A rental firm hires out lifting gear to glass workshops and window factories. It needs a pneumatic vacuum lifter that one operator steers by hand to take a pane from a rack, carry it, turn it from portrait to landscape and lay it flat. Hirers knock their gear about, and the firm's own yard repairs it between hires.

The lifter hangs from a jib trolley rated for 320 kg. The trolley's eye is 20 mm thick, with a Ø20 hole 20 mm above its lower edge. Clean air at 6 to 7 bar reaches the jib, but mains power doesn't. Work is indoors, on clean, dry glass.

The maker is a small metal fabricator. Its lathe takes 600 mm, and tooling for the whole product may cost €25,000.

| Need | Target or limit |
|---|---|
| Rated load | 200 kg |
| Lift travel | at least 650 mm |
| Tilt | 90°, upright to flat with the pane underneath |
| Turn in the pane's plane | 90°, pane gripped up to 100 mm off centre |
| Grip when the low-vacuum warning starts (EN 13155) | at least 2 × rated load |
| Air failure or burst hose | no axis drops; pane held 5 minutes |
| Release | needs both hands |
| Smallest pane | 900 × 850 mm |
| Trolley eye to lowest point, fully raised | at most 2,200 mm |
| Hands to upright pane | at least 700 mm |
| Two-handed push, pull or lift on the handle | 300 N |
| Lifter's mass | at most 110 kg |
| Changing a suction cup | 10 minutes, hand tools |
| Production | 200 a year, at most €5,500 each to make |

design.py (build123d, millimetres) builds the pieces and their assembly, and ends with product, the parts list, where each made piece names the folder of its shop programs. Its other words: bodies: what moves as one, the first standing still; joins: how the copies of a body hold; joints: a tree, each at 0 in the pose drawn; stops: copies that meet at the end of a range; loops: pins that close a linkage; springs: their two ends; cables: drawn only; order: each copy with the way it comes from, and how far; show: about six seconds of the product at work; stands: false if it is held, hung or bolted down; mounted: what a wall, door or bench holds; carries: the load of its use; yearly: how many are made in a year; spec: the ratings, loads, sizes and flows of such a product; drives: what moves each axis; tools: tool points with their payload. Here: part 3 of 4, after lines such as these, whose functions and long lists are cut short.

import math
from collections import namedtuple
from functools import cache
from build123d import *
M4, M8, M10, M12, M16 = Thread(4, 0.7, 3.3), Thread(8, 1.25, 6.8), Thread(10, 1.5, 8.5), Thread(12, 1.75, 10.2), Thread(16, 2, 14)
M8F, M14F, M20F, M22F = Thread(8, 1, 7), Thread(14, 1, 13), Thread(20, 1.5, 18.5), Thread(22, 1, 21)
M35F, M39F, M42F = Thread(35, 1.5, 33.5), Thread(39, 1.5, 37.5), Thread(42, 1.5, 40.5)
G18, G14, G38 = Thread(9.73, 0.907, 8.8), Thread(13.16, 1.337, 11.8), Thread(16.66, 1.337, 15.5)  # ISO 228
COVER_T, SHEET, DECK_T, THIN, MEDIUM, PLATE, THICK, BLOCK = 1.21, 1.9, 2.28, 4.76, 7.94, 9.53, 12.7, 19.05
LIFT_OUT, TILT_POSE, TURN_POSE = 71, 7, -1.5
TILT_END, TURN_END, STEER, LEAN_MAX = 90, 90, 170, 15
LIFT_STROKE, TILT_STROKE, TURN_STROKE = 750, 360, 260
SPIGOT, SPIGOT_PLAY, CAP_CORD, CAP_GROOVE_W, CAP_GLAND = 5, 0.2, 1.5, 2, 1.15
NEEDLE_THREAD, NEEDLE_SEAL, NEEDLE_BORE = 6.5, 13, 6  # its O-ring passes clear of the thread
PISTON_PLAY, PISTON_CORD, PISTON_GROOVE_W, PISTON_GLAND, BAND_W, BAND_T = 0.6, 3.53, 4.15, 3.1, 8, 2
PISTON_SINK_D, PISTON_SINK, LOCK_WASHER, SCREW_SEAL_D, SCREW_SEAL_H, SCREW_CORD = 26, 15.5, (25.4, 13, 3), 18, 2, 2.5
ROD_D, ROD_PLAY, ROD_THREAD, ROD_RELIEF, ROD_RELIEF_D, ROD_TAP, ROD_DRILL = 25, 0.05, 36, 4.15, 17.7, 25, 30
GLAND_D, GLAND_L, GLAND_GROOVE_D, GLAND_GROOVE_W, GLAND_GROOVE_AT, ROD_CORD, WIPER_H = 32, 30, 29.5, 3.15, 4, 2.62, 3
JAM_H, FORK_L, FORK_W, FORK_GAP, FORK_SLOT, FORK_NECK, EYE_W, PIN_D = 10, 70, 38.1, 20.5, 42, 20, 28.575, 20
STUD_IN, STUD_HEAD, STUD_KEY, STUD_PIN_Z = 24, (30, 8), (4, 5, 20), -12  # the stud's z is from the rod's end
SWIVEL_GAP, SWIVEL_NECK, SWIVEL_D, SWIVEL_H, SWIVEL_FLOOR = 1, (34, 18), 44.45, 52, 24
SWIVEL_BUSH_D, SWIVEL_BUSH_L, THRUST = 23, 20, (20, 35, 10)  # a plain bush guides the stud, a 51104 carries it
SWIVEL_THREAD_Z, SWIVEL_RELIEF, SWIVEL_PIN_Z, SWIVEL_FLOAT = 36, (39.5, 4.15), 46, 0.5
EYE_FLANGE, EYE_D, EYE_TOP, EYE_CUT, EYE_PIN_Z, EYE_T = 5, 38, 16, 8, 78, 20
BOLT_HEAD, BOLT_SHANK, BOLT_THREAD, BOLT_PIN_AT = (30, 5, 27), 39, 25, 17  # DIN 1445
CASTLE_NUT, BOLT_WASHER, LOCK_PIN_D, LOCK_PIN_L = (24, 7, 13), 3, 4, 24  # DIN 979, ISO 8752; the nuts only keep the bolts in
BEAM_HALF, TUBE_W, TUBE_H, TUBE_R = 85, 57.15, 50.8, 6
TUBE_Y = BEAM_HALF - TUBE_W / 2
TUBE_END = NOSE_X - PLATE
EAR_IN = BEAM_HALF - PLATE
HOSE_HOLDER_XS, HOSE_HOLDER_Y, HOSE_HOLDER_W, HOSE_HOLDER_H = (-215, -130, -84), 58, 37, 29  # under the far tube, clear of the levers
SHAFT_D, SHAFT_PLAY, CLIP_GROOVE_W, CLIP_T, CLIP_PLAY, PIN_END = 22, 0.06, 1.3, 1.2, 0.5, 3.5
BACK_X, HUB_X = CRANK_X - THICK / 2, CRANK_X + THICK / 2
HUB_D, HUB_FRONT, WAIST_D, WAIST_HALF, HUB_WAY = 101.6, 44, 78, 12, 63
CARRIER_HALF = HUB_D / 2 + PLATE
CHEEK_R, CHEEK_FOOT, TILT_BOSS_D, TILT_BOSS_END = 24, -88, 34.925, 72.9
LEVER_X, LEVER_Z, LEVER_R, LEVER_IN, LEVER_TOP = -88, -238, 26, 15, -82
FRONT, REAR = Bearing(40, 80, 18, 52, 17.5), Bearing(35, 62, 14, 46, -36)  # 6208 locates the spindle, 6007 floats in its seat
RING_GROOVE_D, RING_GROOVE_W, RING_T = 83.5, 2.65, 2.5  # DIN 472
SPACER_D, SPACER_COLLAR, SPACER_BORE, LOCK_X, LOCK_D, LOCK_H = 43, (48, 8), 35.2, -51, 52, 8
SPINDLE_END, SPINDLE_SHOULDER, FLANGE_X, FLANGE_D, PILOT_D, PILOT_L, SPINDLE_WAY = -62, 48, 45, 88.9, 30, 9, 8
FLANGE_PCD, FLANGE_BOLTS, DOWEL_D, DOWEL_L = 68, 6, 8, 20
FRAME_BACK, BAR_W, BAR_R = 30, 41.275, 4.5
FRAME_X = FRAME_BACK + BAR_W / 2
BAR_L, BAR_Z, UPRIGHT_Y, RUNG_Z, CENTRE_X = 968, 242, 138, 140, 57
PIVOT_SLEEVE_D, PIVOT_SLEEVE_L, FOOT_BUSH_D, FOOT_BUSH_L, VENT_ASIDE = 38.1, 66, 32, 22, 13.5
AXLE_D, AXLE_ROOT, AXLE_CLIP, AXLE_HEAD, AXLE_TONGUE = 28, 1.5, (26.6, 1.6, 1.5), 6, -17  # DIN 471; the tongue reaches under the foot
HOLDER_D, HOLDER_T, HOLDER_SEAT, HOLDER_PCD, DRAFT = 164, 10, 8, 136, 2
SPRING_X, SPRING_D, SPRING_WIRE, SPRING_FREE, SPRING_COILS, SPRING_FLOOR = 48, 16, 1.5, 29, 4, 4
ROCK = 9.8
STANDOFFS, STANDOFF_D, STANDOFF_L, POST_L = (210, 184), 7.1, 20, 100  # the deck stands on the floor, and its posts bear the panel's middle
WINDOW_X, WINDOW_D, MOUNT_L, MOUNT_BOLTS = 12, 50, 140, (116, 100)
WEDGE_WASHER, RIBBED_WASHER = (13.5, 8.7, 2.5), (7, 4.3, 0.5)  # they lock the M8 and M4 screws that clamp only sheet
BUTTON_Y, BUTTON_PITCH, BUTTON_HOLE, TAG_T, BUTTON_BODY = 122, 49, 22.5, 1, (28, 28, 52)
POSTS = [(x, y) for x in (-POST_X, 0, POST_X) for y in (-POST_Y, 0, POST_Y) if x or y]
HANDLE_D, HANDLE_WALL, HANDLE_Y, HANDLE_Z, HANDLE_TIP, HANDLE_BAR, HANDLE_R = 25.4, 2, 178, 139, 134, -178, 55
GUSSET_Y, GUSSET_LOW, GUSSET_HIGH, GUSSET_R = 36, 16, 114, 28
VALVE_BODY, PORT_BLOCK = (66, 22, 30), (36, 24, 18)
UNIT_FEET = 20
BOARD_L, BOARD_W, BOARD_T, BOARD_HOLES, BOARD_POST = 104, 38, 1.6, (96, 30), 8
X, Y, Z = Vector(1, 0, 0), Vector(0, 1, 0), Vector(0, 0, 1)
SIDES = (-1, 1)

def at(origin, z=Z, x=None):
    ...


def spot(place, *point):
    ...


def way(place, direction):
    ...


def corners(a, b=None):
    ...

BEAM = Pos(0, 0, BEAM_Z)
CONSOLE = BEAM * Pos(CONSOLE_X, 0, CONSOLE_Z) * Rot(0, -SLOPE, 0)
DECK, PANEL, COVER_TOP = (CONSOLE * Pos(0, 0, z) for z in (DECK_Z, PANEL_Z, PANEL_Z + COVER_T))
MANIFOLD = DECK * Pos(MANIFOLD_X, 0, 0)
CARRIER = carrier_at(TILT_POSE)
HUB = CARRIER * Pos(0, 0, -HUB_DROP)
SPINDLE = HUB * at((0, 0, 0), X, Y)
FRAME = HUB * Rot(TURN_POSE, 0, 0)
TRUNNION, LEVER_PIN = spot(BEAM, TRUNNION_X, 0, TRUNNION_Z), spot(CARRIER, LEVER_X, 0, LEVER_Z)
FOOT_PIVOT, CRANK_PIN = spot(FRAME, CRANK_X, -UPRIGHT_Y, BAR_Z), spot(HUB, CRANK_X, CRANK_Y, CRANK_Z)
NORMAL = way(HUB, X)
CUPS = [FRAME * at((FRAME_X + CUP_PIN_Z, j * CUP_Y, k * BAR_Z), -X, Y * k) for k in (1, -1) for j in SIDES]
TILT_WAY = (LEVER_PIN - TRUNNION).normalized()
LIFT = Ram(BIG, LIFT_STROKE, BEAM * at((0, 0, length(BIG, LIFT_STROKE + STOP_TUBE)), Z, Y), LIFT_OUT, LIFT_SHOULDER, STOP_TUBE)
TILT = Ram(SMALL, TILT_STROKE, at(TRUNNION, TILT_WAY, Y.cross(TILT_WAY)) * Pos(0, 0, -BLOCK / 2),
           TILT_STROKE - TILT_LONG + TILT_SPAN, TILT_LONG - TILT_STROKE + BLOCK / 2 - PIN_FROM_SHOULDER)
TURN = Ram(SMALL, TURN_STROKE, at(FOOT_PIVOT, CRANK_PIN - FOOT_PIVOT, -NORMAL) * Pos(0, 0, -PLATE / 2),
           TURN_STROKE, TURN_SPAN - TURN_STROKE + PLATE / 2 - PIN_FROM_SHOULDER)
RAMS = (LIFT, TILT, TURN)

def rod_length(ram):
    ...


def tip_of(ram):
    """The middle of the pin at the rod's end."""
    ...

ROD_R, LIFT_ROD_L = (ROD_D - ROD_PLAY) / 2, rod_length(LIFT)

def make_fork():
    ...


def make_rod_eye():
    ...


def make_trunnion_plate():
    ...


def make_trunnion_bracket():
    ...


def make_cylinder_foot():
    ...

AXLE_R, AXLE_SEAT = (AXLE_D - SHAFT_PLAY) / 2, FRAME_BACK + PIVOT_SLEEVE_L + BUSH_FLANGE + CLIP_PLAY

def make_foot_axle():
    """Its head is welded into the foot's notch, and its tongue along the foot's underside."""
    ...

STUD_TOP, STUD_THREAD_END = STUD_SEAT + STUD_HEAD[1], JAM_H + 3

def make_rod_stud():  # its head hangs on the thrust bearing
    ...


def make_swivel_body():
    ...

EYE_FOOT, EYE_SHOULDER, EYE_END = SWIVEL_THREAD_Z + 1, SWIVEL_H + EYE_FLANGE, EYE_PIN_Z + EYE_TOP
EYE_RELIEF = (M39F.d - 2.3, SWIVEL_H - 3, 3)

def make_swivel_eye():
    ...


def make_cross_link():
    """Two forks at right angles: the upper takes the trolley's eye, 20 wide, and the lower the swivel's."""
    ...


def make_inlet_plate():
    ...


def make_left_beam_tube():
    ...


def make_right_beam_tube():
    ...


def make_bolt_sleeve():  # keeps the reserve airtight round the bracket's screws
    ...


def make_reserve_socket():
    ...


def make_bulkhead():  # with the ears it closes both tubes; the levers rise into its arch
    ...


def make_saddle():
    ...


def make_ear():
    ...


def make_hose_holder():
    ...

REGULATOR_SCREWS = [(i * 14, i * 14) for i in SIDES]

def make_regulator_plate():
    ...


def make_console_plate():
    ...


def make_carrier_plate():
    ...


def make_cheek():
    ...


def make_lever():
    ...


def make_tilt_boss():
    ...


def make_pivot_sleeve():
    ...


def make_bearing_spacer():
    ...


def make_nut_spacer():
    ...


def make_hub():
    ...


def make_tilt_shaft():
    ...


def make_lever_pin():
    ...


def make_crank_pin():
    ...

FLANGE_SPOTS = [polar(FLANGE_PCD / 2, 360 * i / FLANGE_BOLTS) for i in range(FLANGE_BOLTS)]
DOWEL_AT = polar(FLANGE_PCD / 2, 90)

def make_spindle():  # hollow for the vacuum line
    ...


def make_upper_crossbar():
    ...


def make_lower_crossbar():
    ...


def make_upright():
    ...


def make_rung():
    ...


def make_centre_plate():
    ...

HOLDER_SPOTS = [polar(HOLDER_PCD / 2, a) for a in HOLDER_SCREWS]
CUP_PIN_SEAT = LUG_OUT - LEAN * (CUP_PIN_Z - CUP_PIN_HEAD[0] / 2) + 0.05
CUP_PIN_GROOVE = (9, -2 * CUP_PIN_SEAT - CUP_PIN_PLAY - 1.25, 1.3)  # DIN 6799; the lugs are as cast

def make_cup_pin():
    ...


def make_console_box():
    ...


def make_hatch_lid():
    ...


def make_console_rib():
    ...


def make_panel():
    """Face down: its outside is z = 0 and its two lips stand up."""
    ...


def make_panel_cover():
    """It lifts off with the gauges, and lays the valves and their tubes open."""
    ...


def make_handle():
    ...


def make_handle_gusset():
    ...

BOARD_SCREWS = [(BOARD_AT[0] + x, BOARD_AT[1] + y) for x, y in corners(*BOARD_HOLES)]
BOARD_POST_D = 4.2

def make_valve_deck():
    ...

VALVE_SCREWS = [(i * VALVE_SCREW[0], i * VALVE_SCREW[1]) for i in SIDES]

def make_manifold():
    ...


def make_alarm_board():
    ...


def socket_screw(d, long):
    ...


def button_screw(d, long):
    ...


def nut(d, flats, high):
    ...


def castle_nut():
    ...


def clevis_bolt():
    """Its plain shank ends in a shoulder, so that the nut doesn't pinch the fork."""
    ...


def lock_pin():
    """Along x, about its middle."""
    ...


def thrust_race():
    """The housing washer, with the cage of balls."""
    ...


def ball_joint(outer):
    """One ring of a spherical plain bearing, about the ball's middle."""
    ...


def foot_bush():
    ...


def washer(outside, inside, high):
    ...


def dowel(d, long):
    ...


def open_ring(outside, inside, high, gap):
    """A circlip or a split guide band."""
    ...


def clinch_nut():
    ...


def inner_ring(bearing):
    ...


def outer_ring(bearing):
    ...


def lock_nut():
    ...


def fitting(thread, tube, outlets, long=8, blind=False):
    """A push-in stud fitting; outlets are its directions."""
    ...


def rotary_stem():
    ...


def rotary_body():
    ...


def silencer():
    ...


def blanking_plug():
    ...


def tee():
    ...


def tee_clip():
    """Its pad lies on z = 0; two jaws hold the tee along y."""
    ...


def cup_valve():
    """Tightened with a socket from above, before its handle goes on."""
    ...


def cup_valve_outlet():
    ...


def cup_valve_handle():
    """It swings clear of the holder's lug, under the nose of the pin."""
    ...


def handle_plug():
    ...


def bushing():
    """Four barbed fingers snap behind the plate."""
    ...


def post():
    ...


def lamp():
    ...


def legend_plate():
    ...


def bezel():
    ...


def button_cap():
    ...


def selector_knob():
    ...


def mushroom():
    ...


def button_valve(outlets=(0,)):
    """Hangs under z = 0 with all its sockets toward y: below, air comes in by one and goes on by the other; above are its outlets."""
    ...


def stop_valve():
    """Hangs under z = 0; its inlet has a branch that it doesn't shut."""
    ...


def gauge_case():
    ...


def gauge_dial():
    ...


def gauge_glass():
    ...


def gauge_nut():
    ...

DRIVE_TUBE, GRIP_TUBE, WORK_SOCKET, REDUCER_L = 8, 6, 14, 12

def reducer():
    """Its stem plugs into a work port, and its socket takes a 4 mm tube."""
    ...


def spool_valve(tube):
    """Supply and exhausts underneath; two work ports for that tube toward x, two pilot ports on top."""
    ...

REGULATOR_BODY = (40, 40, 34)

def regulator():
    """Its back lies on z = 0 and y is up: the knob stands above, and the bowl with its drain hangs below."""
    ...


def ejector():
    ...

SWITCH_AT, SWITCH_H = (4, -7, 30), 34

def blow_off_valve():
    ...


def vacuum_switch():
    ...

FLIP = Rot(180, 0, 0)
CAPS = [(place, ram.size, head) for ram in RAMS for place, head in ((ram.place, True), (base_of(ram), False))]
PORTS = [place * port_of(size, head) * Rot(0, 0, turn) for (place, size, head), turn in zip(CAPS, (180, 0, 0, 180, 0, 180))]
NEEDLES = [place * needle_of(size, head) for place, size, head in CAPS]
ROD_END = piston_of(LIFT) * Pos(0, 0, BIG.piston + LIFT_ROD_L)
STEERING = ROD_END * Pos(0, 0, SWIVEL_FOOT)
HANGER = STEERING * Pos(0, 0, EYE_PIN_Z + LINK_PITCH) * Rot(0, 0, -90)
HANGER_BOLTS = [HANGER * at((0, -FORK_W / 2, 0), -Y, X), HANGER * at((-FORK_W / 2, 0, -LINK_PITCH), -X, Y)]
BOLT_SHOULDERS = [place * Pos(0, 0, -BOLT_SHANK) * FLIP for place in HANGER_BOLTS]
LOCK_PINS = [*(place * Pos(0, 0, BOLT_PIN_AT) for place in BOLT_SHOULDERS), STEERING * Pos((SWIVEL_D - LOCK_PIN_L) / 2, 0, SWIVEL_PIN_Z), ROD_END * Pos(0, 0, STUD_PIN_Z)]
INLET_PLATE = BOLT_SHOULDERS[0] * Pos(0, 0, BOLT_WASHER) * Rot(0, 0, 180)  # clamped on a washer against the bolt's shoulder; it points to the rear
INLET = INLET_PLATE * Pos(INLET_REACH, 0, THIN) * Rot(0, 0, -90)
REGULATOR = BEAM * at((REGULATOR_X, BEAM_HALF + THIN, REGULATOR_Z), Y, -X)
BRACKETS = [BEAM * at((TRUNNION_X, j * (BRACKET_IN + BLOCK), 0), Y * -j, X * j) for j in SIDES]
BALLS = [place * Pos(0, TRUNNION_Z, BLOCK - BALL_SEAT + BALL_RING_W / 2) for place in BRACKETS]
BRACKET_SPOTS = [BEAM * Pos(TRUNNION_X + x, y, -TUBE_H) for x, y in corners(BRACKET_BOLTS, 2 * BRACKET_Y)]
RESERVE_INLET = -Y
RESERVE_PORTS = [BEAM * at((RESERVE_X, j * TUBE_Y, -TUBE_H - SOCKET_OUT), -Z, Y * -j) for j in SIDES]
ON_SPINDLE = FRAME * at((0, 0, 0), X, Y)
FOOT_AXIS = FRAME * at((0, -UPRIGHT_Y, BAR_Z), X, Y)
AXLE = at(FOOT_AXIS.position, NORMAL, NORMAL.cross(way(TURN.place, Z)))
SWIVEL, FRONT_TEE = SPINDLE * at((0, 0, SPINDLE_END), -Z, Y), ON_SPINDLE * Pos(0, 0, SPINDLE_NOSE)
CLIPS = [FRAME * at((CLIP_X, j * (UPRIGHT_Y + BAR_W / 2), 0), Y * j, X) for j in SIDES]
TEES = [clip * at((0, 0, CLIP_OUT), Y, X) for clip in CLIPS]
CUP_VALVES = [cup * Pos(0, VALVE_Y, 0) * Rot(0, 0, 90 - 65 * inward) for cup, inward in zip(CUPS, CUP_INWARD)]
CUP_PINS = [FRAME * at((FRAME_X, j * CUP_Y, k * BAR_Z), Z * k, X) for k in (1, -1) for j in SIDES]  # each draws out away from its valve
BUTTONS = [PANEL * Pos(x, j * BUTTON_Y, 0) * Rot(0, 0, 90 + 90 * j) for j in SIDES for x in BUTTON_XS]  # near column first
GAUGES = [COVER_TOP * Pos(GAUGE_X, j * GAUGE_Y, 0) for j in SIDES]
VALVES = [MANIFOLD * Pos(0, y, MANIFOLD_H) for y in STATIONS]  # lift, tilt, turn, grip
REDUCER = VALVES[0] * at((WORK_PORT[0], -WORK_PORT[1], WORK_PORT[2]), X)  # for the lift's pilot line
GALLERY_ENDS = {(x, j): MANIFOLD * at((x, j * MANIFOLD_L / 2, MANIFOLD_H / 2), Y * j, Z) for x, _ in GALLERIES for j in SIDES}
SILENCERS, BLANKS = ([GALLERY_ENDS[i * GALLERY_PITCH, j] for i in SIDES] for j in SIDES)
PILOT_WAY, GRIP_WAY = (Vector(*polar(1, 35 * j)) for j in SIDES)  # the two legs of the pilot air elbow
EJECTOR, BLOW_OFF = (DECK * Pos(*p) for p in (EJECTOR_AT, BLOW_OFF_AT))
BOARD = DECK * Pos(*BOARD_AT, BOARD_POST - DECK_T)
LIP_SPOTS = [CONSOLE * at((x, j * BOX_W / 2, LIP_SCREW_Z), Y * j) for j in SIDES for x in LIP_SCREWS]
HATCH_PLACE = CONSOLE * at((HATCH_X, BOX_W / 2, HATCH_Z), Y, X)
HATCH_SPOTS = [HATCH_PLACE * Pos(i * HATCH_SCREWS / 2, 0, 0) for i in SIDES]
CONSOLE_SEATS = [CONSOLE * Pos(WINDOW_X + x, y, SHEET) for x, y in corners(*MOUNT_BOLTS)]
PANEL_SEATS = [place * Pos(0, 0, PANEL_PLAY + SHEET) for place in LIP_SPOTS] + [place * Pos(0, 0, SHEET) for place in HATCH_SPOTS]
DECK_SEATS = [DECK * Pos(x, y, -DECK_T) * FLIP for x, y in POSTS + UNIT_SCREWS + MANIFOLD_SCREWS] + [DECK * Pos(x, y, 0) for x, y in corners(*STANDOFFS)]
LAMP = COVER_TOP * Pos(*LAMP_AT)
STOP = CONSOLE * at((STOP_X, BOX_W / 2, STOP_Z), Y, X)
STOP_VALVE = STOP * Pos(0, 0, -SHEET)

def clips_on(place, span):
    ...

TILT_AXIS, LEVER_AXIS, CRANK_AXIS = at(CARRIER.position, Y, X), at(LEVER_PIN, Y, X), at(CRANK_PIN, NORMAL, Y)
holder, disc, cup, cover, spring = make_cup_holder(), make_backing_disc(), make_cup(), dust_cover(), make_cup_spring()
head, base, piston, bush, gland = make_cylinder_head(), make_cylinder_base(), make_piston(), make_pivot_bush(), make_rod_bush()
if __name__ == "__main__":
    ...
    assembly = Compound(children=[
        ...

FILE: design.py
        *[place * nut(20, 30, JAM_H) for place in (ROD_END, *(tip_of(ram) * Pos(0, 0, -FORK_L - JAM_H) for ram in (TILT, TURN)))],  # Jam nut
        tip_of(TURN) * Rot(0, 0, 90) * make_fork(),  # Fork-1
        tip_of(TILT) * make_rod_eye(),  # Rod eye-1

        ROD_END * make_rod_stud(),  # Rod stud-1
        STEERING * make_swivel_body(),  # Swivel body-1
        STEERING * make_swivel_eye(),  # Swivel eye-1
        *[place * washer(SWIVEL_BUSH_D + 0.04, PIN_D + 0.02, SWIVEL_BUSH_L) for place in (STEERING, STEERING * at((0, -EYE_T / 2, EYE_PIN_Z), Y))],  # Swivel bush
        STEERING * Pos(0, 0, SWIVEL_FLOOR) * thrust_race(),  # Thrust bearing lower-1
        STEERING * Pos(0, 0, SWIVEL_FLOOR + 0.7 * THRUST[2]) * washer(THRUST[1] - 0.4, THRUST[0], 0.3 * THRUST[2]),  # Thrust bearing upper-1
        HANGER * make_cross_link(),  # Cross link-1
        *[place * clevis_bolt() for place in HANGER_BOLTS],  # Hanger bolt
        *[BOLT_SHOULDERS[k] * Pos(0, 0, z) * washer(30, 17, BOLT_WASHER) for k, z in ((0, 0), (1, 0), (1, BOLT_WASHER))],  # Hanger washer
        *[place * Pos(0, 0, BOLT_WASHER + under) * castle_nut() for place, under in zip(BOLT_SHOULDERS, (THIN, BOLT_WASHER))],  # Hanger nut
        *[place * lock_pin() for place in LOCK_PINS],  # Lock pin
        INLET_PLATE * make_inlet_plate(),  # Inlet plate-1
        INLET * fitting(M14F, 10, [X, Z], 4.5, blind=True),  # Air inlet-1

        BEAM * Pos(0, TUBE_Y, -TUBE_H / 2) * make_left_beam_tube(),  # Left beam tube-1
        BEAM * Pos(0, -TUBE_Y, -TUBE_H / 2) * make_right_beam_tube(),  # Right beam tube-1
        *[place * make_bolt_sleeve() for place in BRACKET_SPOTS],  # Bolt sleeve
        BEAM * at((TUBE_END, 0, 0), X, Y) * make_bulkhead(),  # Bulkhead-1
        BEAM * Pos(0, 0, -THICK) * make_saddle(),  # Saddle-1
        *[BEAM * at((0, y, 0), -Y, X) * make_ear() for y in (-EAR_IN, BEAM_HALF)],  # Ear
        CONSOLE * Pos(WINDOW_X, 0, -MEDIUM) * make_console_plate(),  # Console plate-1
        *[place * make_trunnion_bracket() for place in BRACKETS],  # Trunnion bracket
        *[place * ball_joint(outer=True) for place in BALLS],  # Trunnion bush
        *[place * ball_joint(outer=False) for place in BALLS],  # Trunnion ball
        *[place * FLIP * button_screw(8, 70) for place in BRACKET_SPOTS],  # Bracket screw
        TILT.place * make_trunnion_plate(),  # Trunnion plate-1
        *[place * FLIP * make_reserve_socket() for place in RESERVE_PORTS],  # Reserve socket
        *[BEAM * at((x, HOSE_HOLDER_Y, -TUBE_H), -X, Y) * make_hose_holder() for x in HOSE_HOLDER_XS],  # Hose holder
        REGULATOR * Pos(0, 0, -THIN) * make_regulator_plate(),  # Regulator plate-1
        REGULATOR * regulator(),  # Filter regulator-1
        *[REGULATOR * Pos(x, y, REGULATOR_BODY[2]) * socket_screw(4, 40) for x, y in REGULATOR_SCREWS],  # Regulator screw
        RESERVE_PORTS[0] * fitting(G18, 8, [X, RESERVE_INLET], 6),  # Reserve tee-1
        RESERVE_PORTS[1] * fitting(G18, 8, [X], 6),  # Reserve elbow-1

        SPINDLE * Pos(0, 0, BACK_X) * make_carrier_plate(),  # Carrier plate-1
        SPINDLE * make_hub(),  # Hub-1
        *[CARRIER * at((0, y, 0), -Y, X) * make_cheek() for y in (-HUB_D / 2, CARRIER_HALF)],  # Cheek
        *[CARRIER * at((0, j * HUB_D / 2, 0), Y * j) * make_tilt_boss() for j in SIDES],  # Tilt boss
        *[CARRIER * at((0, y, 0), -Y, X) * make_lever() for y in (-LEVER_IN, LEVER_IN + PLATE)],  # Lever
        *[CARRIER * at((0, j * TILT_BOSS_END, 0), Y * -j) * bush for j in SIDES],  # Pivot bush
        *[FOOT_AXIS * place * foot_bush() for place in (Pos(0, 0, FRAME_BACK), Pos(0, 0, FRAME_BACK + PIVOT_SLEEVE_L) * FLIP)],  # Foot bush
        TILT_AXIS * make_tilt_shaft(),  # Tilt shaft-1
        LEVER_AXIS * make_lever_pin(),  # Lever pin-1
        CRANK_AXIS * make_crank_pin(),  # Crank pin-1
        *[place * open_ring(26.6, SHAFT_D - 1, CLIP_T, 2) for place in clips_on(TILT_AXIS, 2 * BEAM_HALF)],  # Shaft circlip
        AXLE * Pos(0, 0, AXLE_SEAT) * open_ring(33, AXLE_CLIP[0], AXLE_CLIP[2], 2),  # Axle circlip-1
        *[place * open_ring(24, PIN_D - 1, CLIP_T, 2) for place in clips_on(LEVER_AXIS, 2 * (LEVER_IN + PLATE)) + clips_on(CRANK_AXIS, FORK_W)],  # Pin circlip
        *[CRANK_AXIS * Pos(0, 0, z) * washer(37, 21, 3) for z in (-THICK / 2 - 3.3, THICK / 2 + 0.3)],  # Crank washer
        SPINDLE * Pos(0, 0, FRONT.x) * outer_ring(FRONT),  # Front bearing outer-1
        SPINDLE * Pos(0, 0, FRONT.x) * inner_ring(FRONT),  # Front bearing inner-1
        SPINDLE * Pos(0, 0, REAR.x) * outer_ring(REAR),  # Rear bearing outer-1
        SPINDLE * Pos(0, 0, REAR.x) * inner_ring(REAR),  # Rear bearing inner-1
        SPINDLE * Pos(0, 0, FRONT.x + FRONT.width) * open_ring(RING_GROOVE_D, 72, RING_T, 14),  # Bore circlip-1

        ON_SPINDLE * make_spindle(),  # Spindle-1
        ON_SPINDLE * Pos(0, 0, REAR.x + REAR.width) * make_bearing_spacer(),  # Bearing spacer-1
        ON_SPINDLE * Pos(0, 0, LOCK_X) * make_nut_spacer(),  # Nut spacer-1
        ON_SPINDLE * Pos(0, 0, LOCK_X) * FLIP * lock_nut(),  # Lock nut-1
        SWIVEL * rotary_stem(),  # Swivel elbow-1
        SWIVEL * rotary_body(),  # Swivel elbow body-1
        FRONT_TEE * fitting(G14, 6, [X, -X]),  # Spindle tee-1
        ON_SPINDLE * Pos(0, 0, CENTRE_X) * make_centre_plate(),  # Centre plate-1
        *[ON_SPINDLE * Pos(x, y, CENTRE_X + PLATE) * socket_screw(8, 20) for x, y in FLANGE_SPOTS],  # Flange screw
        ON_SPINDLE * Pos(*DOWEL_AT, FLANGE_X + 1) * dowel(DOWEL_D, DOWEL_L),  # Flange dowel-1
        FRAME * at((FRAME_X, 0, BAR_Z), Z, Y) * make_upper_crossbar(),  # Upper crossbar-1
        FRAME * at((FRAME_X, 0, -BAR_Z), -Z, Y) * make_lower_crossbar(),  # Lower crossbar-1
        *[FRAME * at((FRAME_X, j * UPRIGHT_Y, 0), Y * j, Z) * make_upright() for j in SIDES],  # Upright
        *[FRAME * at((FRAME_X, 0, k * RUNG_Z), Z, Y) * make_rung() for k in SIDES],  # Rung
        FOOT_AXIS * Pos(0, 0, FRAME_BACK) * make_pivot_sleeve(),  # Pivot sleeve-1
        TURN.place * make_cylinder_foot(),  # Cylinder foot-1
        AXLE * make_foot_axle(),  # Foot axle-1

        *[place * tee_clip() for place in CLIPS],  # Tee clip
        *[place * tee() for place in TEES],  # Tee

        *[place * holder for place in CUPS],  # Cup holder
        *[place * disc for place in CUPS],  # Backing disc
        *[place * cup for place in CUPS],  # Cup
        *[place * cover for place in CUPS],  # Dust cover
        *[place * Pos(x, y, HOLDER_SEAT) * socket_screw(8, 20) for place in CUPS for x, y in HOLDER_SPOTS],  # Cup screw
        *[place * cup_valve() for place in CUP_VALVES],  # Cup valve
        *[place * cup_valve_outlet() for place in CUP_VALVES],  # Cup valve outlet
        *[place * cup_valve_handle() for place in CUP_VALVES],  # Cup valve handle
        *[place * Pos(i * SPRING_X, 0, SPRING_FLOOR) * spring for place in CUPS for i in SIDES],  # Cup spring
        *[place * Pos(0, 0, CUP_PIN_SEAT) * make_cup_pin() for place in CUP_PINS],  # Cup pin
        *[place * Pos(0, 0, CUP_PIN_SEAT + CUP_PIN_GROOVE[1] + 0.1) * open_ring(18.5, 9, 1.1, 7.6) for place in CUP_PINS],  # Cup pin clip

        CONSOLE * make_console_box(),  # Console box-1
        *[CONSOLE * at((0, j * GUSSET_Y + THIN / 2, 0), -Y, X) * make_handle_gusset() for j in SIDES],  # Handle gusset
        *[CONSOLE * at((0, j * GUSSET_Y + THIN / 2, 0), -Y, X) * make_console_rib() for j in SIDES],  # Console rib
        CONSOLE * Pos(0, 0, HANDLE_Z) * make_handle(),  # Handle-1
        *[CONSOLE * at((HANDLE_TIP, j * HANDLE_Y, HANDLE_Z), X) * handle_plug() for j in SIDES],  # Handle plug
        *[place * washer(*WEDGE_WASHER) for place in CONSOLE_SEATS],  # Console lock washer
        *[place * Pos(0, 0, WEDGE_WASHER[2]) * socket_screw(8, 12) for place in CONSOLE_SEATS],  # Console screw
        CONSOLE * Pos(WINDOW_X, 0, SHEET) * bushing(),  # Hose bushing-1
        *[place * Pos(0, 0, -SHEET) * FLIP * clinch_nut() for place in LIP_SPOTS + HATCH_SPOTS],  # Clinch nut
        LAMP * lamp(),  # Alarm lamp-1
        LAMP * Pos(0, 0, -COVER_T) * FLIP * nut(8, 11, 3),  # Lamp nut-1
        PANEL * FLIP * make_panel(),  # Panel-1
        *[place * washer(*RIBBED_WASHER) for place in PANEL_SEATS],  # Panel lock washer
        *[place * Pos(0, 0, RIBBED_WASHER[2]) * button_screw(4, 8) for place in PANEL_SEATS],  # Panel screw
        HATCH_PLACE * make_hatch_lid(),  # Hatch lid-1
        PANEL * make_panel_cover(),  # Panel cover-1
        *[COVER_TOP * Pos(x, y, 0) * button_screw(4, 10) for x, y in POSTS],  # Cover screw
        *[CONSOLE * Pos(x, y, 0) * washer(STANDOFF_D, M4.d, STANDOFF_L) for x, y in corners(*STANDOFFS)],  # Deck standoff
        *[place * washer(*RIBBED_WASHER) for place in DECK_SEATS],  # Deck lock washer
        *[place * Pos(0, 0, RIBBED_WASHER[2]) * button_screw(4, 10) for place in DECK_SEATS],  # Deck screw
        *[DECK * Pos(x, y, 0) * post() for x, y in POSTS],  # Deck post
        *[place * legend_plate() for place in BUTTONS],  # Legend plate
        *[place * Pos(0, 0, TAG_T) * bezel() for place in BUTTONS],  # Bezel
        STOP * bezel(),  # Bezel-9
        STOP * mushroom(),  # Stop button-1
        STOP_VALVE * stop_valve(),  # Stop valve-1
        *[BUTTONS[i] * Pos(0, 0, TAG_T) * button_cap() for i in (0, 5, 6, 7)],  # Red button
        *[BUTTONS[i] * Pos(0, 0, TAG_T) * button_cap() for i in (1, 2, 3)],  # Green button
        BUTTONS[4] * Pos(0, 0, TAG_T) * selector_knob(),  # Selector-1
        *[place * Pos(0, 0, -SHEET) * button_valve() for i, place in enumerate(BUTTONS) if i != 4],  # Button valve
        BUTTONS[4] * Pos(0, 0, -SHEET) * button_valve(outlets=SIDES),  # Selector valve-1
        *[place * gauge_case() for place in GAUGES],  # Gauge
        *[place * gauge_dial() for place in GAUGES],  # Gauge dial
        *[place * gauge_glass() for place in GAUGES],  # Gauge glass
        *[place * Pos(0, 0, -COVER_T) * FLIP * gauge_nut() for place in GAUGES],  # Gauge nut
        DECK * Pos(0, 0, -DECK_T) * make_valve_deck(),  # Valve deck-1
        MANIFOLD * make_manifold(),  # Manifold-1
        *[place * spool_valve(DRIVE_TUBE) for place in VALVES[:3]],  # Direction valve
        REDUCER * reducer(),  # Tube reducer-1
        VALVES[3] * spool_valve(GRIP_TUBE),  # Grip valve-1
        *[place * Pos(x, y, VALVE_BODY[2]) * socket_screw(4, 40) for place in VALVES for x, y in VALVE_SCREWS],  # Valve screw
        *[place * silencer() for place in SILENCERS],  # Silencer
        *[place * blanking_plug() for place in BLANKS],  # Blanking plug
        GALLERY_ENDS[0, 1] * fitting(G14, 10, [Y]),  # Manifold inlet-1
        GALLERY_ENDS[0, -1] * fitting(G14, 6, [PILOT_WAY, GRIP_WAY]),  # Pilot air elbow-1
        EJECTOR * ejector(),  # Ejector-1
        BLOW_OFF * blow_off_valve(),  # Blow-off valve-1
        BLOW_OFF * Pos(*SWITCH_AT) * vacuum_switch(),  # Vacuum switch-1
        *[DECK * Pos(x, y, -DECK_T) * washer(BOARD_POST_D, 3, BOARD_POST) for x, y in BOARD_SCREWS],  # Board post
        BOARD * make_alarm_board(),  # Alarm board-1
        *[BOARD * Pos(x, y, BOARD_T) * socket_screw(3, 6) for x, y in corners(*BOARD_HOLES)],  # Board screw
    ])

# ================================================================ product
YELLOW, SLATE, BRIGHT = "#f7a600 paint", "#4a5560 paint", "zinc steel"
S235, S355, C45, DC01 = "mild steel S235", "structural steel S355", "steel C45", "steel DC01"
ALLOY, ALU, EXTRUDED, BRONZE = "alloy steel 42CrMo4", "aluminium 6061-T6", "aluminium 6063-T6", "phosphor bronze"
MADE = {
    (EXTRUDED, "#d5d9de aluminium"): ("Lift barrel", "Tilt barrel", "Turn barrel"),
    (ALU, SLATE): ("Lift head", "Lift base", "Cylinder head", "Cylinder base"),
    (ALU, "aluminium"): ("Lift piston", "Piston", "Trunnion bracket", "Stop tube", "Backing disc", "Manifold"),
    (C45, "chrome"): ("Lift rod", "Tilt rod", "Turn rod"),
    (C45, BRIGHT): ("Tilt shaft", "Lever pin", "Crank pin", "Cup pin", "Spindle"),
    (ALLOY, BRIGHT): ("Rod stud",),
    (BRONZE, "bronze"): ("Rod bush", "Pivot bush"),
    (S235, BRIGHT): ("Inlet plate", "Bearing spacer", "Nut spacer"),
    (S355, BRIGHT): ("Trunnion plate", "Cylinder foot", "Foot axle", "Fork", "Rod eye", "Swivel eye", "Cross link"),
    (S355, "blackened steel"): ("Swivel body",),
    (S235, YELLOW): ("Left beam tube", "Right beam tube", "Bolt sleeve", "Reserve socket", "Bulkhead", "Saddle", "Ear", "Console plate", "Cheek",
                     "Hose holder", "Regulator plate", "Centre plate", "Upper crossbar", "Lower crossbar", "Upright", "Rung"),
    (S355, YELLOW): ("Hub", "Tilt boss", "Pivot sleeve", "Carrier plate", "Lever", "Handle", "Handle gusset", "Console rib"),
    (DC01, YELLOW): ("Console box", "Hatch lid"),
    (DC01, "#0a62d0 paint"): ("Panel", "Panel cover"),
    ("galvanised steel DX51D", BRIGHT): ("Valve deck",),
    ("aluminium A356", "aluminium"): ("Cup holder",),
    ("rubber NBR", "#a9adad rubber"): ("Cup",),
    ("spring steel", "blackened steel"): ("Cup spring",),
    ("FR4", "green plastic"): ("Alarm board",),
}


def thread(size, start, end, male=False):
    return {"male": male, "d": size.d, "pitch": size.pitch, "from": list(start), "to": list(end)}


def stud(size, long):
    return [thread(size, (0, 0, 0), (0, 0, -long), male=True)]


def unit(name, material, finish, grams, threads=(), **more):
    return {"bought": name, "material": material, "finish": finish, "grams": grams, **({"threads": list(threads)} if threads else {}), **more}


def push_in(name, size, long, finish="black plastic"):
    return unit(name, "brass", finish, 25, stud(size, long))


def seal(bore, cord):
    return {"bought": f"ORING {bore}x{cord}", "material": "rubber NBR", "finish": "black rubber"}


def sliding_seal(bore, cord, grams):
    return unit(f"greased X-ring seal {bore} x {cord}", "rubber NBR", "black rubber", grams)


FEET = [thread(M4, (i * UNIT_FEET / 2, 0, 0), (i * UNIT_FEET / 2, 0, 9)) for i in SIDES]
BUTTON_THREAD = [thread(M22F, (0, 0, 0), (0, 0, -14))]
OPERATOR, GAUGE, CUP_VALVE = "22 mm valve operator", "50 mm panel gauge (one 0 to 10 bar, one 0 to -1 bar)", "swivel angle ball valve G1/4 for 6 mm tube"
THROTTLE, ROTARY_ELBOW = "pilot-operated check valve with bidirectional throttle, G3/8 for 8 mm tube, 10 bar", "rotary push-in elbow G1/4 for 8 mm tube, for vacuum"
THRUST_BEARING, BALL_JOINT = "thrust ball bearing 51104, greased", "spherical plain bearing GE 12 E"
BOUGHT = {
    "Rod seal": sliding_seal(25.07, ROD_CORD, 1), "Lift piston seal": sliding_seal(91.67, PISTON_CORD, 4), "Piston seal": sliding_seal(72.62, PISTON_CORD, 3),
    "Lift cap seal": seal(97.5, CAP_CORD), "Cap seal": seal(77.5, CAP_CORD), "Piston screw seal": seal(12, SCREW_CORD), "Needle seal": seal(3.5, CAP_CORD),
    "Cushion seal": unit("one-way cushioning ring with buffer 32 x 42", "TPU", "black rubber", 3),
    "Piston washer": unit("wide wedge-lock washer pair M12, 13 x 25.4 x 3", "steel", BRIGHT, 9),
    "Console lock washer": unit("wedge-lock washer pair M8, 8.7 x 13.5 x 2.5", "steel", BRIGHT, 1.5),
    **{name: unit("self-retaining ribbed lock washer M4, 4.3 x 7 x 0.5", "spring steel", "blackened steel", 0.1) for name in ("Panel lock washer", "Deck lock washer")},
    "Wiper": unit("rod wiper ring 25 x 29 x 3", "TPU", "black rubber", 1),
    "Lift guide band": unit("split piston guide ring 100 x 8", "acetal (POM)", "white plastic", 7, flexible=True),
    "Guide band": unit("split piston guide ring 80 x 8", "acetal (POM)", "white plastic", 5, flexible=True),
    **{name: {"bought": size, "finish": "blackened steel"} for name, size in (
        ("Piston screw", "ISO4762 M12x55"), ("Lift piston screw", "ISO4762 M12x70"), ("Lift head screw", "ISO4762 M10x45"), ("Saddle screw", "ISO4762 M10x65"),
        ("Base screw", "ISO4762 M10x35"), ("Head screw", "ISO4762 M10x60"), ("Flange screw", "ISO4762 M8x20"), ("Cup screw", "ISO4762 M8x20"),
        ("Console screw", "ISO4762 M8x12"), ("Valve screw", "ISO4762 M4x40"), ("Regulator screw", "ISO4762 M4x40"), ("Cup pin clip", "DIN6799 9"))},
    **{name: {"bought": size} for name, size in (
        ("Bracket screw", "ISO7380 M8x70"), ("Panel screw", "ISO7380 M4x8"), ("Deck screw", "ISO7380 M4x10"), ("Board screw", "ISO4762 M3x6"),
        ("Jam nut", "ISO4035 M20x1.5"), ("Hanger washer", "ISO7089 M16"), ("Cover screw", "ISO7380 M4x10"),
        ("Flange dowel", "ISO2338 8x20"), ("Crank washer", "ISO7089 M20"), ("Deck standoff", "STANDOFF M4x20"), ("Clinch nut", "CLINCH M4"), ("Board post", "STANDOFF M3x8"))},
    "Hanger bolt": unit("clevis bolt DIN 1445 20 x 39 x 64, M16, class 8.8, cross-drilled", "bolt steel 23MnB4", BRIGHT, 160,
                        [thread(M16, (0, 0, -BOLT_SHANK), (0, 0, -BOLT_SHANK - BOLT_THREAD), male=True)]),
    "Hanger nut": unit("thin castle nut DIN 979 M16", "steel", BRIGHT, 24, [thread(M16, (0, 0, 0), (0, 0, CASTLE_NUT[2]))]),
    "Lock pin": unit("slotted spring pin ISO 8752 4 x 24", "spring steel", "blackened steel", 1.5),
    "Swivel bush": unit("PTFE-lined plain bush 20 x 23 x 20", "sintered bronze", "bronze", 15),
    "Thrust bearing lower": unit(THRUST_BEARING, "bearing steel 100Cr6", "steel", 25),
    "Thrust bearing upper": unit(THRUST_BEARING, "bearing steel 100Cr6", "steel", 14),
    # A needle is a setting and is not tightened: the friction of its O-ring holds it.
    "Cushion needle": unit("cushion needle M8x1", "brass", "brass", 4, [thread(M8F, (0, 0, -0.5), (0, 0, -NEEDLE_THREAD), male=True)]),
    "Throttle": unit(THROTTLE, "brass", "brass", 55, stud(G38, 8)),
    "Throttle body": unit(THROTTLE, "PBT-GF30", "black plastic", 10),
    "Breather": unit("flat breather filter G3/8", "brass", "brass", 15, stud(G38, 8)),
    "Nozzle plug": unit("push-in blanking plug 4 mm", "PBT-GF30", "black plastic", 0.5),
    "Tube reducer": unit("plug-in reducer, 8 mm stem to 4 mm tube", "PBT-GF30", "black plastic", 2),
    "Air inlet": push_in("stud elbow M14x1, coupling plug to 10 mm tube", M14F, 4.5, "#2a4fc0 plastic"),
    "Trunnion bush": unit(BALL_JOINT, "bearing steel 100Cr6", "steel", 8),
    "Trunnion ball": unit(BALL_JOINT, "bearing steel 100Cr6", "steel", 9),
    "Foot bush": unit("oiled sintered bronze flanged bush 28 x 32 x 22", "sintered bronze", "bronze", 33),
    "Axle circlip": unit("circlip DIN 471 28", "spring steel", "blackened steel", 3, flexible=True),
    "Reserve tee": push_in("push-in tee G1/8 for 8 mm tube", G18, 6),
    "Reserve elbow": push_in("push-in elbow G1/8 for 8 mm tube", G18, 6),
    "Shaft circlip": unit("circlip DIN 471 22", "spring steel", "blackened steel", 2, flexible=True),
    "Pin circlip": unit("circlip DIN 471 20", "spring steel", "blackened steel", 2),
    "Bore circlip": unit("circlip DIN 472 80", "spring steel", "blackened steel", 22, flexible=True),
    "Front bearing outer": unit("ball bearing 6208-2RS", "bearing steel 100Cr6", "steel", 240),
    "Front bearing inner": unit("ball bearing 6208-2RS", "bearing steel 100Cr6", "steel", 130),
    "Rear bearing outer": unit("ball bearing 6007-2RS", "bearing steel 100Cr6", "steel", 95),
    "Rear bearing inner": unit("ball bearing 6007-2RS", "bearing steel 100Cr6", "steel", 60),
    "Lock nut": unit("self-locking slotted nut KM7 M35x1.5", "steel", "blackened steel", 60, [thread(M35F, (0, 0, 0), (0, 0, LOCK_H))]),
    "Swivel elbow": push_in(ROTARY_ELBOW, G14, 8, "nickel"),
    "Swivel elbow body": unit(ROTARY_ELBOW, "PBT-GF30", "white plastic", 6),
    "Spindle tee": push_in("push-in branch tee G1/4 for 6 mm tube", G14, 8),
    "Tee clip": unit("self-adhesive tube clip 11 mm", "PA6", "black plastic", 3),
    "Tee": unit("push-in tee for 6 mm tube", "PBT-GF30", "#c9ccd2 plastic", 7),
    "Dust cover": unit("elasticated non-woven dust cover for a 260 mm cup", "fabric", "#a9d3e2 fabric", 30),
    "Cup valve": unit(CUP_VALVE, "brass", "nickel", 35, stud(G14, 8)),
    "Cup valve outlet": unit(CUP_VALVE, "brass", "nickel", 10),
    "Cup valve handle": unit(CUP_VALVE, "PA6", "#f0481c plastic", 3),
    "Handle plug": unit("ribbed end plug for 1 inch tube", "LDPE", "black plastic", 5),
    "Hose bushing": unit("snap-in hose bushing 50 mm", "PA6", "black plastic", 8),
    "Alarm lamp": unit("M8x1 panel LED lamp, red with a clear lens, 2 V 10 mA", "PC", "clear", 2, stud(M8F, 14)),
    "Lamp nut": unit("panel nut M8x1", "brass", "nickel", 1, [thread(M8F, (0, 0, 0), (0, 0, 3))]),
    "Deck post": unit("hexagon spacer M4 x 100, tapped at both ends", "aluminium", "aluminium", 11, [thread(M4, (0, 0, 0), (0, 0, 10)), thread(M4, (0, 0, POST_L), (0, 0, POST_L - 10))]),
    "Legend plate": unit("blank legend plate for a 22 mm operator", "ABS", "white plastic", 2),
    "Bezel": unit(OPERATOR, "ABS", "#ececec plastic", 12, stud(M22F, 14)),
    "Red button": unit(OPERATOR, "ABS", "#d81e1e plastic", 3),
    "Green button": unit(OPERATOR, "ABS", "#00a88c plastic", 3),
    "Selector": unit(OPERATOR, "ABS", "black plastic", 5),
    "Stop button": unit(OPERATOR, "ABS", "#d81e1e plastic", 12),
    "Stop valve": unit("3/2 latching stop valve that dumps its outlet, with a branch in its inlet, 10 mm tube, 10 bar", "aluminium", "aluminium", 130, BUTTON_THREAD),
    "Button valve": unit("3/2 push-button pilot valve, spring return, 4 mm tube", "aluminium", "aluminium", 70, BUTTON_THREAD),
    "Selector valve": unit("5/3 selector pilot valve, sprung to its middle, 4 mm tube", "aluminium", "aluminium", 80, BUTTON_THREAD),
    "Gauge": unit(GAUGE, "steel", "black paint", 60, stud(M42F, 24)),
    "Gauge dial": unit(GAUGE, "aluminium", "white paint", 3),
    "Gauge glass": unit(GAUGE, "acrylic", "clear", 2),
    "Gauge nut": unit("gauge panel nut M42x1.5", "PA6", "black plastic", 5, [thread(M42F, (0, 0, 0), (0, 0, 6))]),
    "Direction valve": unit("5/3 exhaust-centre air-piloted valve with base gasket and port block, 10 bar", "aluminium", "aluminium", 200),
    "Grip valve": unit("5/2 bistable air-piloted valve with base gasket, port block and a position contact 24 V 0.5 A, 10 bar", "aluminium", "aluminium", 200),
    "Silencer": unit("exhaust silencer G1/8", "sintered bronze", "bronze", 8, stud(G18, 6)),
    "Blanking plug": unit("blanking plug G1/8", "brass", "brass", 5, stud(G18, 7)),
    "Manifold inlet": push_in("push-in elbow G1/4 for 10 mm tube", G14, 8),
    "Pilot air elbow": push_in("push-in double elbow G1/4 for 6 and 4 mm tube", G14, 8),
    "Filter regulator": unit("filter-regulator with shut-off, inlet check and drain, 10 bar", "aluminium", "#3c4048 plastic", 240),
    "Ejector": unit("air-saving vacuum ejector -85 kPa with non-return valve, filter and silencer", "aluminium", "aluminium", 190, FEET),
    "Blow-off valve": unit("3/2 air-piloted vacuum valve, open without pilot air, with a timed blow-off pulse", "aluminium", "aluminium", 100, [*FEET, thread(G18, SWITCH_AT, (*SWITCH_AT[:2], SWITCH_AT[2] - 9))]),
    "Vacuum switch": unit("vacuum switch G1/8, opens at -60 kPa, 24 V 1 A", "brass", "brass", 45, stud(G18, 7)),
}
pieces = {name: {"folder": name.lower().replace(" ", "_"), "material": material, "finish": finish} for (material, finish), names in MADE.items() for name in names}
pieces.update(BOUGHT)
pieces["Lift rod"]["threads"] = [thread(M20F, (0, 0, LIFT_ROD_L), (0, 0, LIFT_ROD_L - STUD_IN - 3))]
for name, shoulder in (("Tilt rod", rod_length(TILT)), ("Turn rod", rod_length(TURN))):
    pieces[name]["threads"] = [thread(M20F, (0, 0, shoulder + ROD_RELIEF), (0, 0, shoulder + ROD_THREAD), male=True)]
pieces["Rod stud"]["threads"] = [thread(M20F, (0, 0, STUD_THREAD_END), (0, 0, -STUD_IN), male=True)]
pieces["Swivel body"]["threads"] = [thread(M39F, (0, 0, SWIVEL_H), (0, 0, SWIVEL_THREAD_Z))]
pieces["Swivel eye"]["threads"] = [thread(M39F, (0, 0, EYE_RELIEF[1]), (0, 0, EYE_FOOT), male=True)]
for name in ("Fork", "Rod eye"):
    pieces[name]["threads"] = [thread(M20F, (0, 0, -FORK_L), (0, 0, -FORK_SLOT))]


def n(name, *numbers):
    return [f"{name}-{k}" for k in numbers or (1,)]


def run(name, count, first=1):
    return n(name, *range(first, first + count))


def one(*names):
    return [f"{name}-1" for name in names]


def xyz(v):
    return [round(c, 3) for c in v]


def ram_copies(k):
    """Copies of cylinder k (0 lift, 1 tilt, 2 turn): what moves with its rod, and what stays with its barrel."""
    name = ("Lift", "Tilt", "Turn")[k]
    own = {"barrel": f"{name} barrel-1", "rod": f"{name} rod-1", "bush": f"Rod bush-{k + 1}", "rod seal": f"Rod seal-{k + 1}", "wiper": f"Wiper-{k + 1}", "nut": f"Jam nut-{k + 1}",
           "screw seal": f"Piston screw seal-{k + 1}", "washer": f"Piston washer-{k + 1}", "end": ("Rod stud-1", "Rod eye-1", "Fork-1")[k]}
    if k == 0:
        own.update({"head": "Lift head-1", "base": "Lift base-1", "piston": "Lift piston-1", "seal": "Lift piston seal-1", "screw": "Lift piston screw-1"})
        lists = {"bands": run("Lift guide band", 2), "cap seals": run("Lift cap seal", 2), "head screws": run("Lift head screw", 4), "base screws": run("Saddle screw", 4),
                 "head port": one("Throttle", "Throttle body"), "base port": one("Breather")}
    else:
        own.update({"head": f"Cylinder head-{k}", "base": f"Cylinder base-{k}", "piston": f"Piston-{k}", "seal": f"Piston seal-{k}", "screw": f"Piston screw-{k}"})
        lists = {"bands": n("Guide band", k), "cap seals": run("Cap seal", 2, 2 * k - 1), "head screws": run("Head screw", 4, 4 * k - 3), "base screws": run("Base screw", 4, 4 * k - 3),
                 **{port: n("Throttle", c) + n("Throttle body", c) for c, port in enumerate(("head port", "base port"), 2 * k)}}
    lists.update({key: run(piece, 2, 2 * k + 1) for key, piece in (("needles", "Cushion needle"), ("needle seals", "Needle seal"), ("cushions", "Cushion seal"))})
    moving = [own[key] for key in ("rod", "nut", "end", "piston", "seal", "screw", "washer", "screw seal")] + lists["bands"]
    return {**own, **lists, "moving": moving, "fixed": [c for c in [*own.values(), *sum(lists.values(), [])] if c not in moving]}


L, T, R = (ram_copies(k) for k in range(3))
BEAM_WELDMENT = (one("Left beam tube", "Right beam tube", "Bulkhead", "Saddle", "Console plate", "Regulator plate")
                 + run("Ear", 2) + run("Bolt sleeve", 4) + run("Reserve socket", 2) + run("Hose holder", 3))
IN_CONSOLE = [c for name, count in {
    "Console box": 1, "Console rib": 2, "Hatch lid": 1, "Handle gusset": 2, "Handle": 1, "Handle plug": 2, "Console screw": 4, "Hose bushing": 1, "Clinch nut": 8, "Alarm lamp": 1, "Lamp nut": 1, "Panel": 1,
    "Panel cover": 1, "Cover screw": 8, "Deck standoff": 4, "Stop button": 1, "Stop valve": 1, "Console lock washer": 4, "Panel lock washer": 8, "Deck lock washer": 20,
    "Panel screw": 8, "Deck screw": 20, "Deck post": 8, "Legend plate": 8, "Bezel": 9, "Red button": 4, "Green button": 3, "Selector": 1, "Button valve": 7,
    "Selector valve": 1, "Gauge": 2, "Gauge dial": 2, "Gauge glass": 2, "Gauge nut": 2, "Valve deck": 1, "Manifold": 1, "Direction valve": 3, "Grip valve": 1,
    "Valve screw": 8, "Silencer": 2, "Blanking plug": 2, "Manifold inlet": 1, "Pilot air elbow": 1, "Ejector": 1, "Blow-off valve": 1, "Vacuum switch": 1,
    "Tube reducer": 1, "Board post": 4, "Alarm board": 1, "Board screw": 4}.items() for c in run(name, count)]
CUP_NAMES = [f"{level} {side} cup" for level in ("upper", "lower") for side in ("right", "left")]
bodies = {
    "hanger": one("Hanger bolt", "Hanger washer", "Hanger nut", "Lock pin", "Inlet plate", "Air inlet"),
    "cross link": one("Cross link") + n("Hanger washer", 2, 3) + n("Hanger bolt", 2) + n("Hanger nut", 2) + n("Lock pin", 2),
    "swivel": one("Swivel body", "Swivel eye", "Thrust bearing lower") + run("Swivel bush", 2) + n("Lock pin", 3),
    "lift rod": L["moving"] + one("Stop tube", "Thrust bearing upper") + n("Lock pin", 4),
    "beam": L["fixed"] + BEAM_WELDMENT + IN_CONSOLE + run("Bracket screw", 4) + one("Reserve tee", "Reserve elbow", "Tilt shaft", "Filter regulator")
    + [c for name in ("Trunnion bracket", "Trunnion bush", "Shaft circlip", "Regulator screw", "Nozzle plug") for c in run(name, 2)],
    # The vacuum hose keeps the body of its elbow from turning with the spindle.
    "carrier": one("Carrier plate", "Hub", "Lever pin", "Crank pin", "Front bearing outer", "Rear bearing outer", "Bore circlip", "Swivel elbow body")
    + [c for name in ("Cheek", "Tilt boss", "Lever", "Pivot bush", "Crank washer") for c in run(name, 2)] + run("Pin circlip", 4),
    "frame": one("Spindle", "Bearing spacer", "Nut spacer", "Lock nut", "Swivel elbow", "Spindle tee", "Centre plate", "Flange dowel", "Upper crossbar", "Lower crossbar",
                 "Pivot sleeve", "Front bearing inner", "Rear bearing inner") + [c for name in ("Upright", "Rung", "Tee clip", "Tee") for c in run(name, 2)]
    + run("Flange screw", 6) + run("Foot bush", 2) + run("Cup pin", 4) + run("Cup pin clip", 4),
    "tilt cylinder": T["fixed"] + one("Trunnion plate") + run("Trunnion ball", 2),
    "tilt rod": T["moving"],
    "turn cylinder": R["fixed"] + one("Cylinder foot", "Foot axle", "Axle circlip"),
    "turn rod": R["moving"],
    **{name: [f"{piece}-{k + 1}" for piece in ("Cup holder", "Backing disc", "Cup", "Dust cover", "Cup valve", "Cup valve outlet", "Cup valve handle")]
       + run("Cup screw", 6, 6 * k + 1) + run("Cup spring", 2, 2 * k + 1) for k, name in enumerate(CUP_NAMES)},
}


def joint(name, kind, on, moves, point, axis, travel=None, **more):
    return {"name": name, "type": kind, "on": on, "moves": moves, "at": list(point), "axis": list(axis), **({"range": travel} if travel else {}), **more}


joints = [
    # The lifter swings both ways under its trolley, and is steered by hand on the thrust bearing, as far as its hose allows.
    joint("swing", "hinge", "hanger", "cross link", HANGER.position, Y, [-LEAN_MAX, LEAN_MAX], holds_by="load"),
    joint("sway", "hinge", "cross link", "swivel", spot(STEERING, 0, 0, EYE_PIN_Z), X, [-LEAN_MAX, LEAN_MAX], holds_by="load"),
    joint("steer", "hinge", "swivel", "lift rod", STEERING.position, Z, holds_by="hand"),
    # Nothing keys the round piston, but its seals drag several times more than the swivel, which therefore does the turning.
    joint("lift", "turn-slide", "lift rod", "beam", LIFT.place.position, Z, {"slide": [LIFT_OUT - LIFT_STROKE, LIFT_OUT], "turn": [-STEER, STEER]}),
    joint("tilt", "hinge", "beam", "carrier", CARRIER.position, Y, [-TILT_POSE, TILT_END - TILT_POSE]),
    joint("turn", "hinge", "carrier", "frame", HUB.position, NORMAL, [0, TURN_END - TURN_POSE]),
    joint("tilt trunnion", "hinge", "beam", "tilt cylinder", TRUNNION, Y),
    joint("tilt stroke", "slide", "tilt cylinder", "tilt rod", TILT.place.position, TILT_WAY, [-round(TILT.out, 2), round(TILT_STROKE - TILT.out, 2)]),
    joint("turn foot", "hinge", "frame", "turn cylinder", FOOT_PIVOT, NORMAL),
    joint("turn stroke", "slide", "turn cylinder", "turn rod", TURN.place.position, way(TURN.place, Z), [-TURN_STROKE, 0]),
    *[joint(f"{name} rock", "hinge", "frame", name, pin.position, way(FRAME, Z), [-ROCK, ROCK]) for name, pin in zip(CUP_NAMES, CUP_PINS)],
]


def joined(how, *pairs):
    return [[a, b, how] for a, others in pairs for b in others]


TUBES = one("Left beam tube", "Right beam tube")
joins = [
    # MIG fillet welds; those on the beam tubes are airtight, and the ears' seams are ground flush.
    *joined("weld", ("Bulkhead-1", TUBES + run("Ear", 2) + one("Saddle")), ("Console plate-1", TUBES), ("Saddle-1", run("Ear", 2)),
            ("Right beam tube-1", n("Ear", 1)), ("Left beam tube-1", n("Ear", 2) + run("Hose holder", 3)), ("Ear-2", one("Regulator plate")),
            ("Left beam tube-1", n("Bolt sleeve", 2, 4) + n("Reserve socket", 2)), ("Right beam tube-1", n("Bolt sleeve", 1, 3) + n("Reserve socket", 1)),
            ("Carrier plate-1", one("Hub") + run("Cheek", 2) + run("Lever", 2)), ("Hub-1", run("Cheek", 2)), ("Cheek-1", n("Tilt boss", 1)), ("Cheek-2", n("Tilt boss", 2)),
            *((upright, one("Upper crossbar", "Lower crossbar", "Centre plate") + run("Rung", 2)) for upright in run("Upright", 2)),
            ("Centre plate-1", run("Rung", 2)), ("Upper crossbar-1", one("Pivot sleeve")), ("Cylinder foot-1", one("Foot axle")),
            ("Console box-1", run("Handle gusset", 2) + run("Console rib", 2)), ("Handle-1", run("Handle gusset", 2))),
    # Bushes and dowels go in with retaining compound, which also seals round the rod bushes.
    *joined("press", *((c["head"], [c["bush"]]) for c in (L, T, R)), ("Trunnion plate-1", run("Trunnion ball", 2)), ("Spindle-1", one("Flange dowel")),
            *((f"Trunnion bracket-{k}", n("Trunnion bush", k)) for k in (1, 2)),
            *((f"Tilt boss-{k}", n("Pivot bush", k)) for k in (1, 2)), ("Pivot sleeve-1", run("Foot bush", 2)), ("Lift piston-1", one("Stop tube")),
            ("Swivel body-1", n("Swivel bush", 1) + n("Lock pin", 3)), ("Swivel eye-1", n("Swivel bush", 2)), ("Rod stud-1", n("Lock pin", 4)),
            *((f"Hanger bolt-{k}", n("Lock pin", k)) for k in (1, 2)), ("Throttle body-1", n("Nozzle plug", 1)), ("Button valve-1", n("Nozzle plug", 2)),
            ("Direction valve-1", one("Tube reducer")), ("Handle-1", run("Handle plug", 2)), ("Valve deck-1", run("Board post", 4)), ("Console box-1", run("Clinch nut", 8) + run("Deck standoff", 4)),
            *((f"Cup valve-{k}", n("Cup valve handle", k)) for k in range(1, 5))),  # a handle is tight on its stem, which turns in the valve
    *joined("overmould", *((f"Cup-{k}", n("Backing disc", k)) for k in range(1, 5))),
    *joined("glue", *((f"Upright-{k}", n("Tee clip", k)) for k in (1, 2))),
    *joined("snap", *((f"Tee clip-{k}", n("Tee", k)) for k in (1, 2)), ("Tilt shaft-1", run("Shaft circlip", 2)), ("Foot axle-1", one("Axle circlip")),
            ("Lever pin-1", run("Pin circlip", 2)), ("Crank pin-1", run("Pin circlip", 2, 3)), ("Console plate-1", one("Hose bushing"))),
    # The covers hold by their elastic hems, and are pulled off before work
    *joined("clamp", *((f"Cup-{k}", n("Dust cover", k)) for k in range(1, 5))),
]


# ---------------------------------------------------------------- order of assembly
def put(copies, direction=None, travel=None, **more):
    step = {"put": [copies] if isinstance(copies, str) else list(copies), **more}
    return {**step, "from": [round(c, 6) for c in direction], "travel": travel} if direction is not None else step


def group(name, *steps):
    return {"group": name, "steps": list(steps)}


def locked(name, count, first, direction, travel):
    """Each screw goes in with its lock washer on it."""
    pairs = zip(run(f"{name} screw", count, first), run(f"{name} lock washer", count, first))
    return [step for screw, lock in pairs for step in (group(f"locked {screw}", put(screw), put(lock, -direction, travel)), put(f"@locked {screw}", direction, travel))]


def cap_steps(c, k, head):
    """A cap with its seals, its needle and what stands in its port."""
    i = 2 * k + (not head)
    inward, side = -way(CAPS[i][0], Z), int(not head)
    steps = [put(c["head" if head else "base"]), put([c["cap seals"][side]], in_place="opened")]
    if head:
        steps += [group(f"bush {k}", put(c["bush"]), put(c["rod seal"], in_place="opened"), put(c["wiper"], -inward, 10)), put(f"@bush {k}", inward, 70)]
    return [*steps, put(c["cushions"][side], in_place="opened"),
            group(f"needle {i}", put(c["needles"][side]), put(c["needle seals"][side], in_place="opened")), put(f"@needle {i}", way(NEEDLES[i], Z), 30), put(c["head port" if head else "base port"], way(PORTS[i], Z), 15)]


def cylinder_groups(c, k):
    out = way(RAMS[k].place, Z)
    return [group(f"base {k}", *cap_steps(c, k, False)), group(f"head {k}", *cap_steps(c, k, True)),
            group(f"rod {k}", put(c["piston"]), put(c["seal"], in_place="opened"), put(c["bands"], in_place="opened"),
                  put(c["screw seal"], out, 35), put(c["rod"], out, 35), put(c["washer"], -out, 25), put(c["screw"], -out, 90),
                  *[put("Stop tube-1", out, LIFT_ROD_L + 10)] * (k == 0))]


def cylinder_steps(c, k):
    out, ram = way(RAMS[k].place, Z), RAMS[k]
    return [put(c["barrel"]), put(f"@base {k}", -out, 15), put(c["base screws"], -out, 45), put(f"@rod {k}", out, 80),
            put(f"@head {k}", out, ram.out + 160)]


def cup_steps(k):
    place, c = CUPS[k], k + 1
    back, outward = way(place, Z), way(CUP_PINS[k], Z)
    return [group(f"cup {c}", put(f"Backing disc-{c}"), put(f"Cup-{c}", -back, 30), put(f"Cup holder-{c}", back, 20), put(run("Cup screw", 6, 6 * k + 1), back, 30),
                  put(run("Cup spring", 2, 2 * k + 1), back, 30)),
            put(f"@cup {c}", -back, 60), put(f"Cup pin-{c}", outward, 85), put(f"Cup pin clip-{c}", -NORMAL, 20),
            put([f"Cup valve-{c}", f"Cup valve outlet-{c}"], back, 50), put(f"Cup valve handle-{c}", back, 40), put(f"Dust cover-{c}", in_place="opened")]


UPWARD, ACROSS, TOP = way(CONSOLE, Z), way(FRAME, Y), way(FRAME, Z)
SLOPE_WAY, TURN_WAY = way(CONSOLE, X), way(TURN.place, Z)
BUTTON_CAPS = ["Red button-1", *run("Green button", 3), "Selector-1", *run("Red button", 3, 2)]
# Each weldment is coated before its bushes and fittings go in. All screws of cylinders, brackets, flange and cups are set with thread locker.
order = [
    put("Bulkhead-1"), put(TUBES, -X, 20), put(run("Bolt sleeve", 4), Z, 60), put("Console plate-1", UPWARD, 20), put("Saddle-1", X, 20),
    put("Ear-1", -Y, 20), put("Ear-2", Y, 20), put(run("Reserve socket", 2), -Z, 15), put(run("Hose holder", 3), -Z, 15), put("Regulator plate-1", Y, 20),
    put(one("Reserve tee", "Reserve elbow"), -Z, 15), put("Filter regulator-1", Y, 20), put(run("Regulator screw", 2), Y, 50),
    group("carrier", put("Carrier plate-1"), put("Hub-1", NORMAL, 20), put("Cheek-1", -Y, 20), put("Cheek-2", Y, 20), put("Tilt boss-1", -Y, 20), put("Tilt boss-2", Y, 20),
          put(run("Lever", 2), -NORMAL, 30), put("Pivot bush-1", -Y, 25), put("Pivot bush-2", Y, 25),
          put(one("Front bearing outer", "Front bearing inner"), NORMAL, 30), put("Bore circlip-1", in_place="opened")),
    put("@carrier", NORMAL, 160), put("Tilt shaft-1", -Y, 190), put(run("Shaft circlip", 2), in_place="opened"),
    group("frame", put("Centre plate-1"), put("Rung-1", -TOP, 20), put("Rung-2", TOP, 20), put("Upright-1", -ACROSS, 20), put("Upright-2", ACROSS, 20),
          put("Lower crossbar-1", -TOP, 20), put("Upper crossbar-1", TOP, 20), put("Pivot sleeve-1", NORMAL, 50),
          put("Foot bush-1", -NORMAL, 25), put("Foot bush-2", NORMAL, 25),
          group("spindle", put("Spindle-1"), put("Flange dowel-1", NORMAL, 20)), put("@spindle", -NORMAL, 20), put(run("Flange screw", 6), NORMAL, 30),
          put("Spindle tee-1", NORMAL, 15), put("Tee clip-1", -ACROSS, 10), put("Tee clip-2", ACROSS, 10), put("Tee-1", -ACROSS, 20), put("Tee-2", ACROSS, 20)),
    put("@frame", NORMAL, 120), put("Bearing spacer-1", -NORMAL, 90), put(one("Rear bearing outer", "Rear bearing inner"), -NORMAL, 50),
    put("Nut spacer-1", -NORMAL, 30), put("Lock nut-1", -NORMAL, 20), put(one("Swivel elbow", "Swivel elbow body"), -NORMAL, 15),

    group("tilt cylinder", *cylinder_groups(T, 1), *cylinder_steps(T, 1),
          put("Trunnion plate-1", TILT_WAY, 450), put(T["head screws"], TILT_WAY, 70), put(T["nut"], TILT_WAY, 40), put(T["end"], TILT_WAY, 30),
          *(step for k, j in enumerate(SIDES, 1) for step in (
              group(f"bracket {k}", put(f"Trunnion bracket-{k}"), put(n("Trunnion bush", k) + n("Trunnion ball", k), Y * -j, 15)), put(f"@bracket {k}", Y * j, 25)))),
    # The eye is pinned before the brackets are screwed down, so that they settle square to the levers.
    put("@tilt cylinder", -TILT_WAY, 550), put("Lever pin-1", -Y, 65), put(run("Pin circlip", 2), in_place="opened"), put(run("Bracket screw", 4), -Z, 80),
    group("foot", put("Cylinder foot-1"), put("Foot axle-1", NORMAL, 50)), put("@foot", -NORMAL, 85), put("Axle circlip-1", in_place="opened"),
    group("turn cylinder", *cylinder_groups(R, 2), *cylinder_steps(R, 2), put(R["nut"], TURN_WAY, 40)),
    put(R["end"], -TURN_WAY, 70), put(run("Crank washer", 2), TURN_WAY, 50), put("Crank pin-1", -NORMAL, 55), put(run("Pin circlip", 2, 3), in_place="opened"),
    put("@turn cylinder", -TURN_WAY, 340), put(R["head screws"], TURN_WAY, 70),
    *cylinder_groups(L, 0), put("@base 0", Z, 20), put(L["barrel"], Z, 20), put(L["base screws"], -Z, 75), put("@rod 0", Z, 870), put("@head 0", Z, 260),
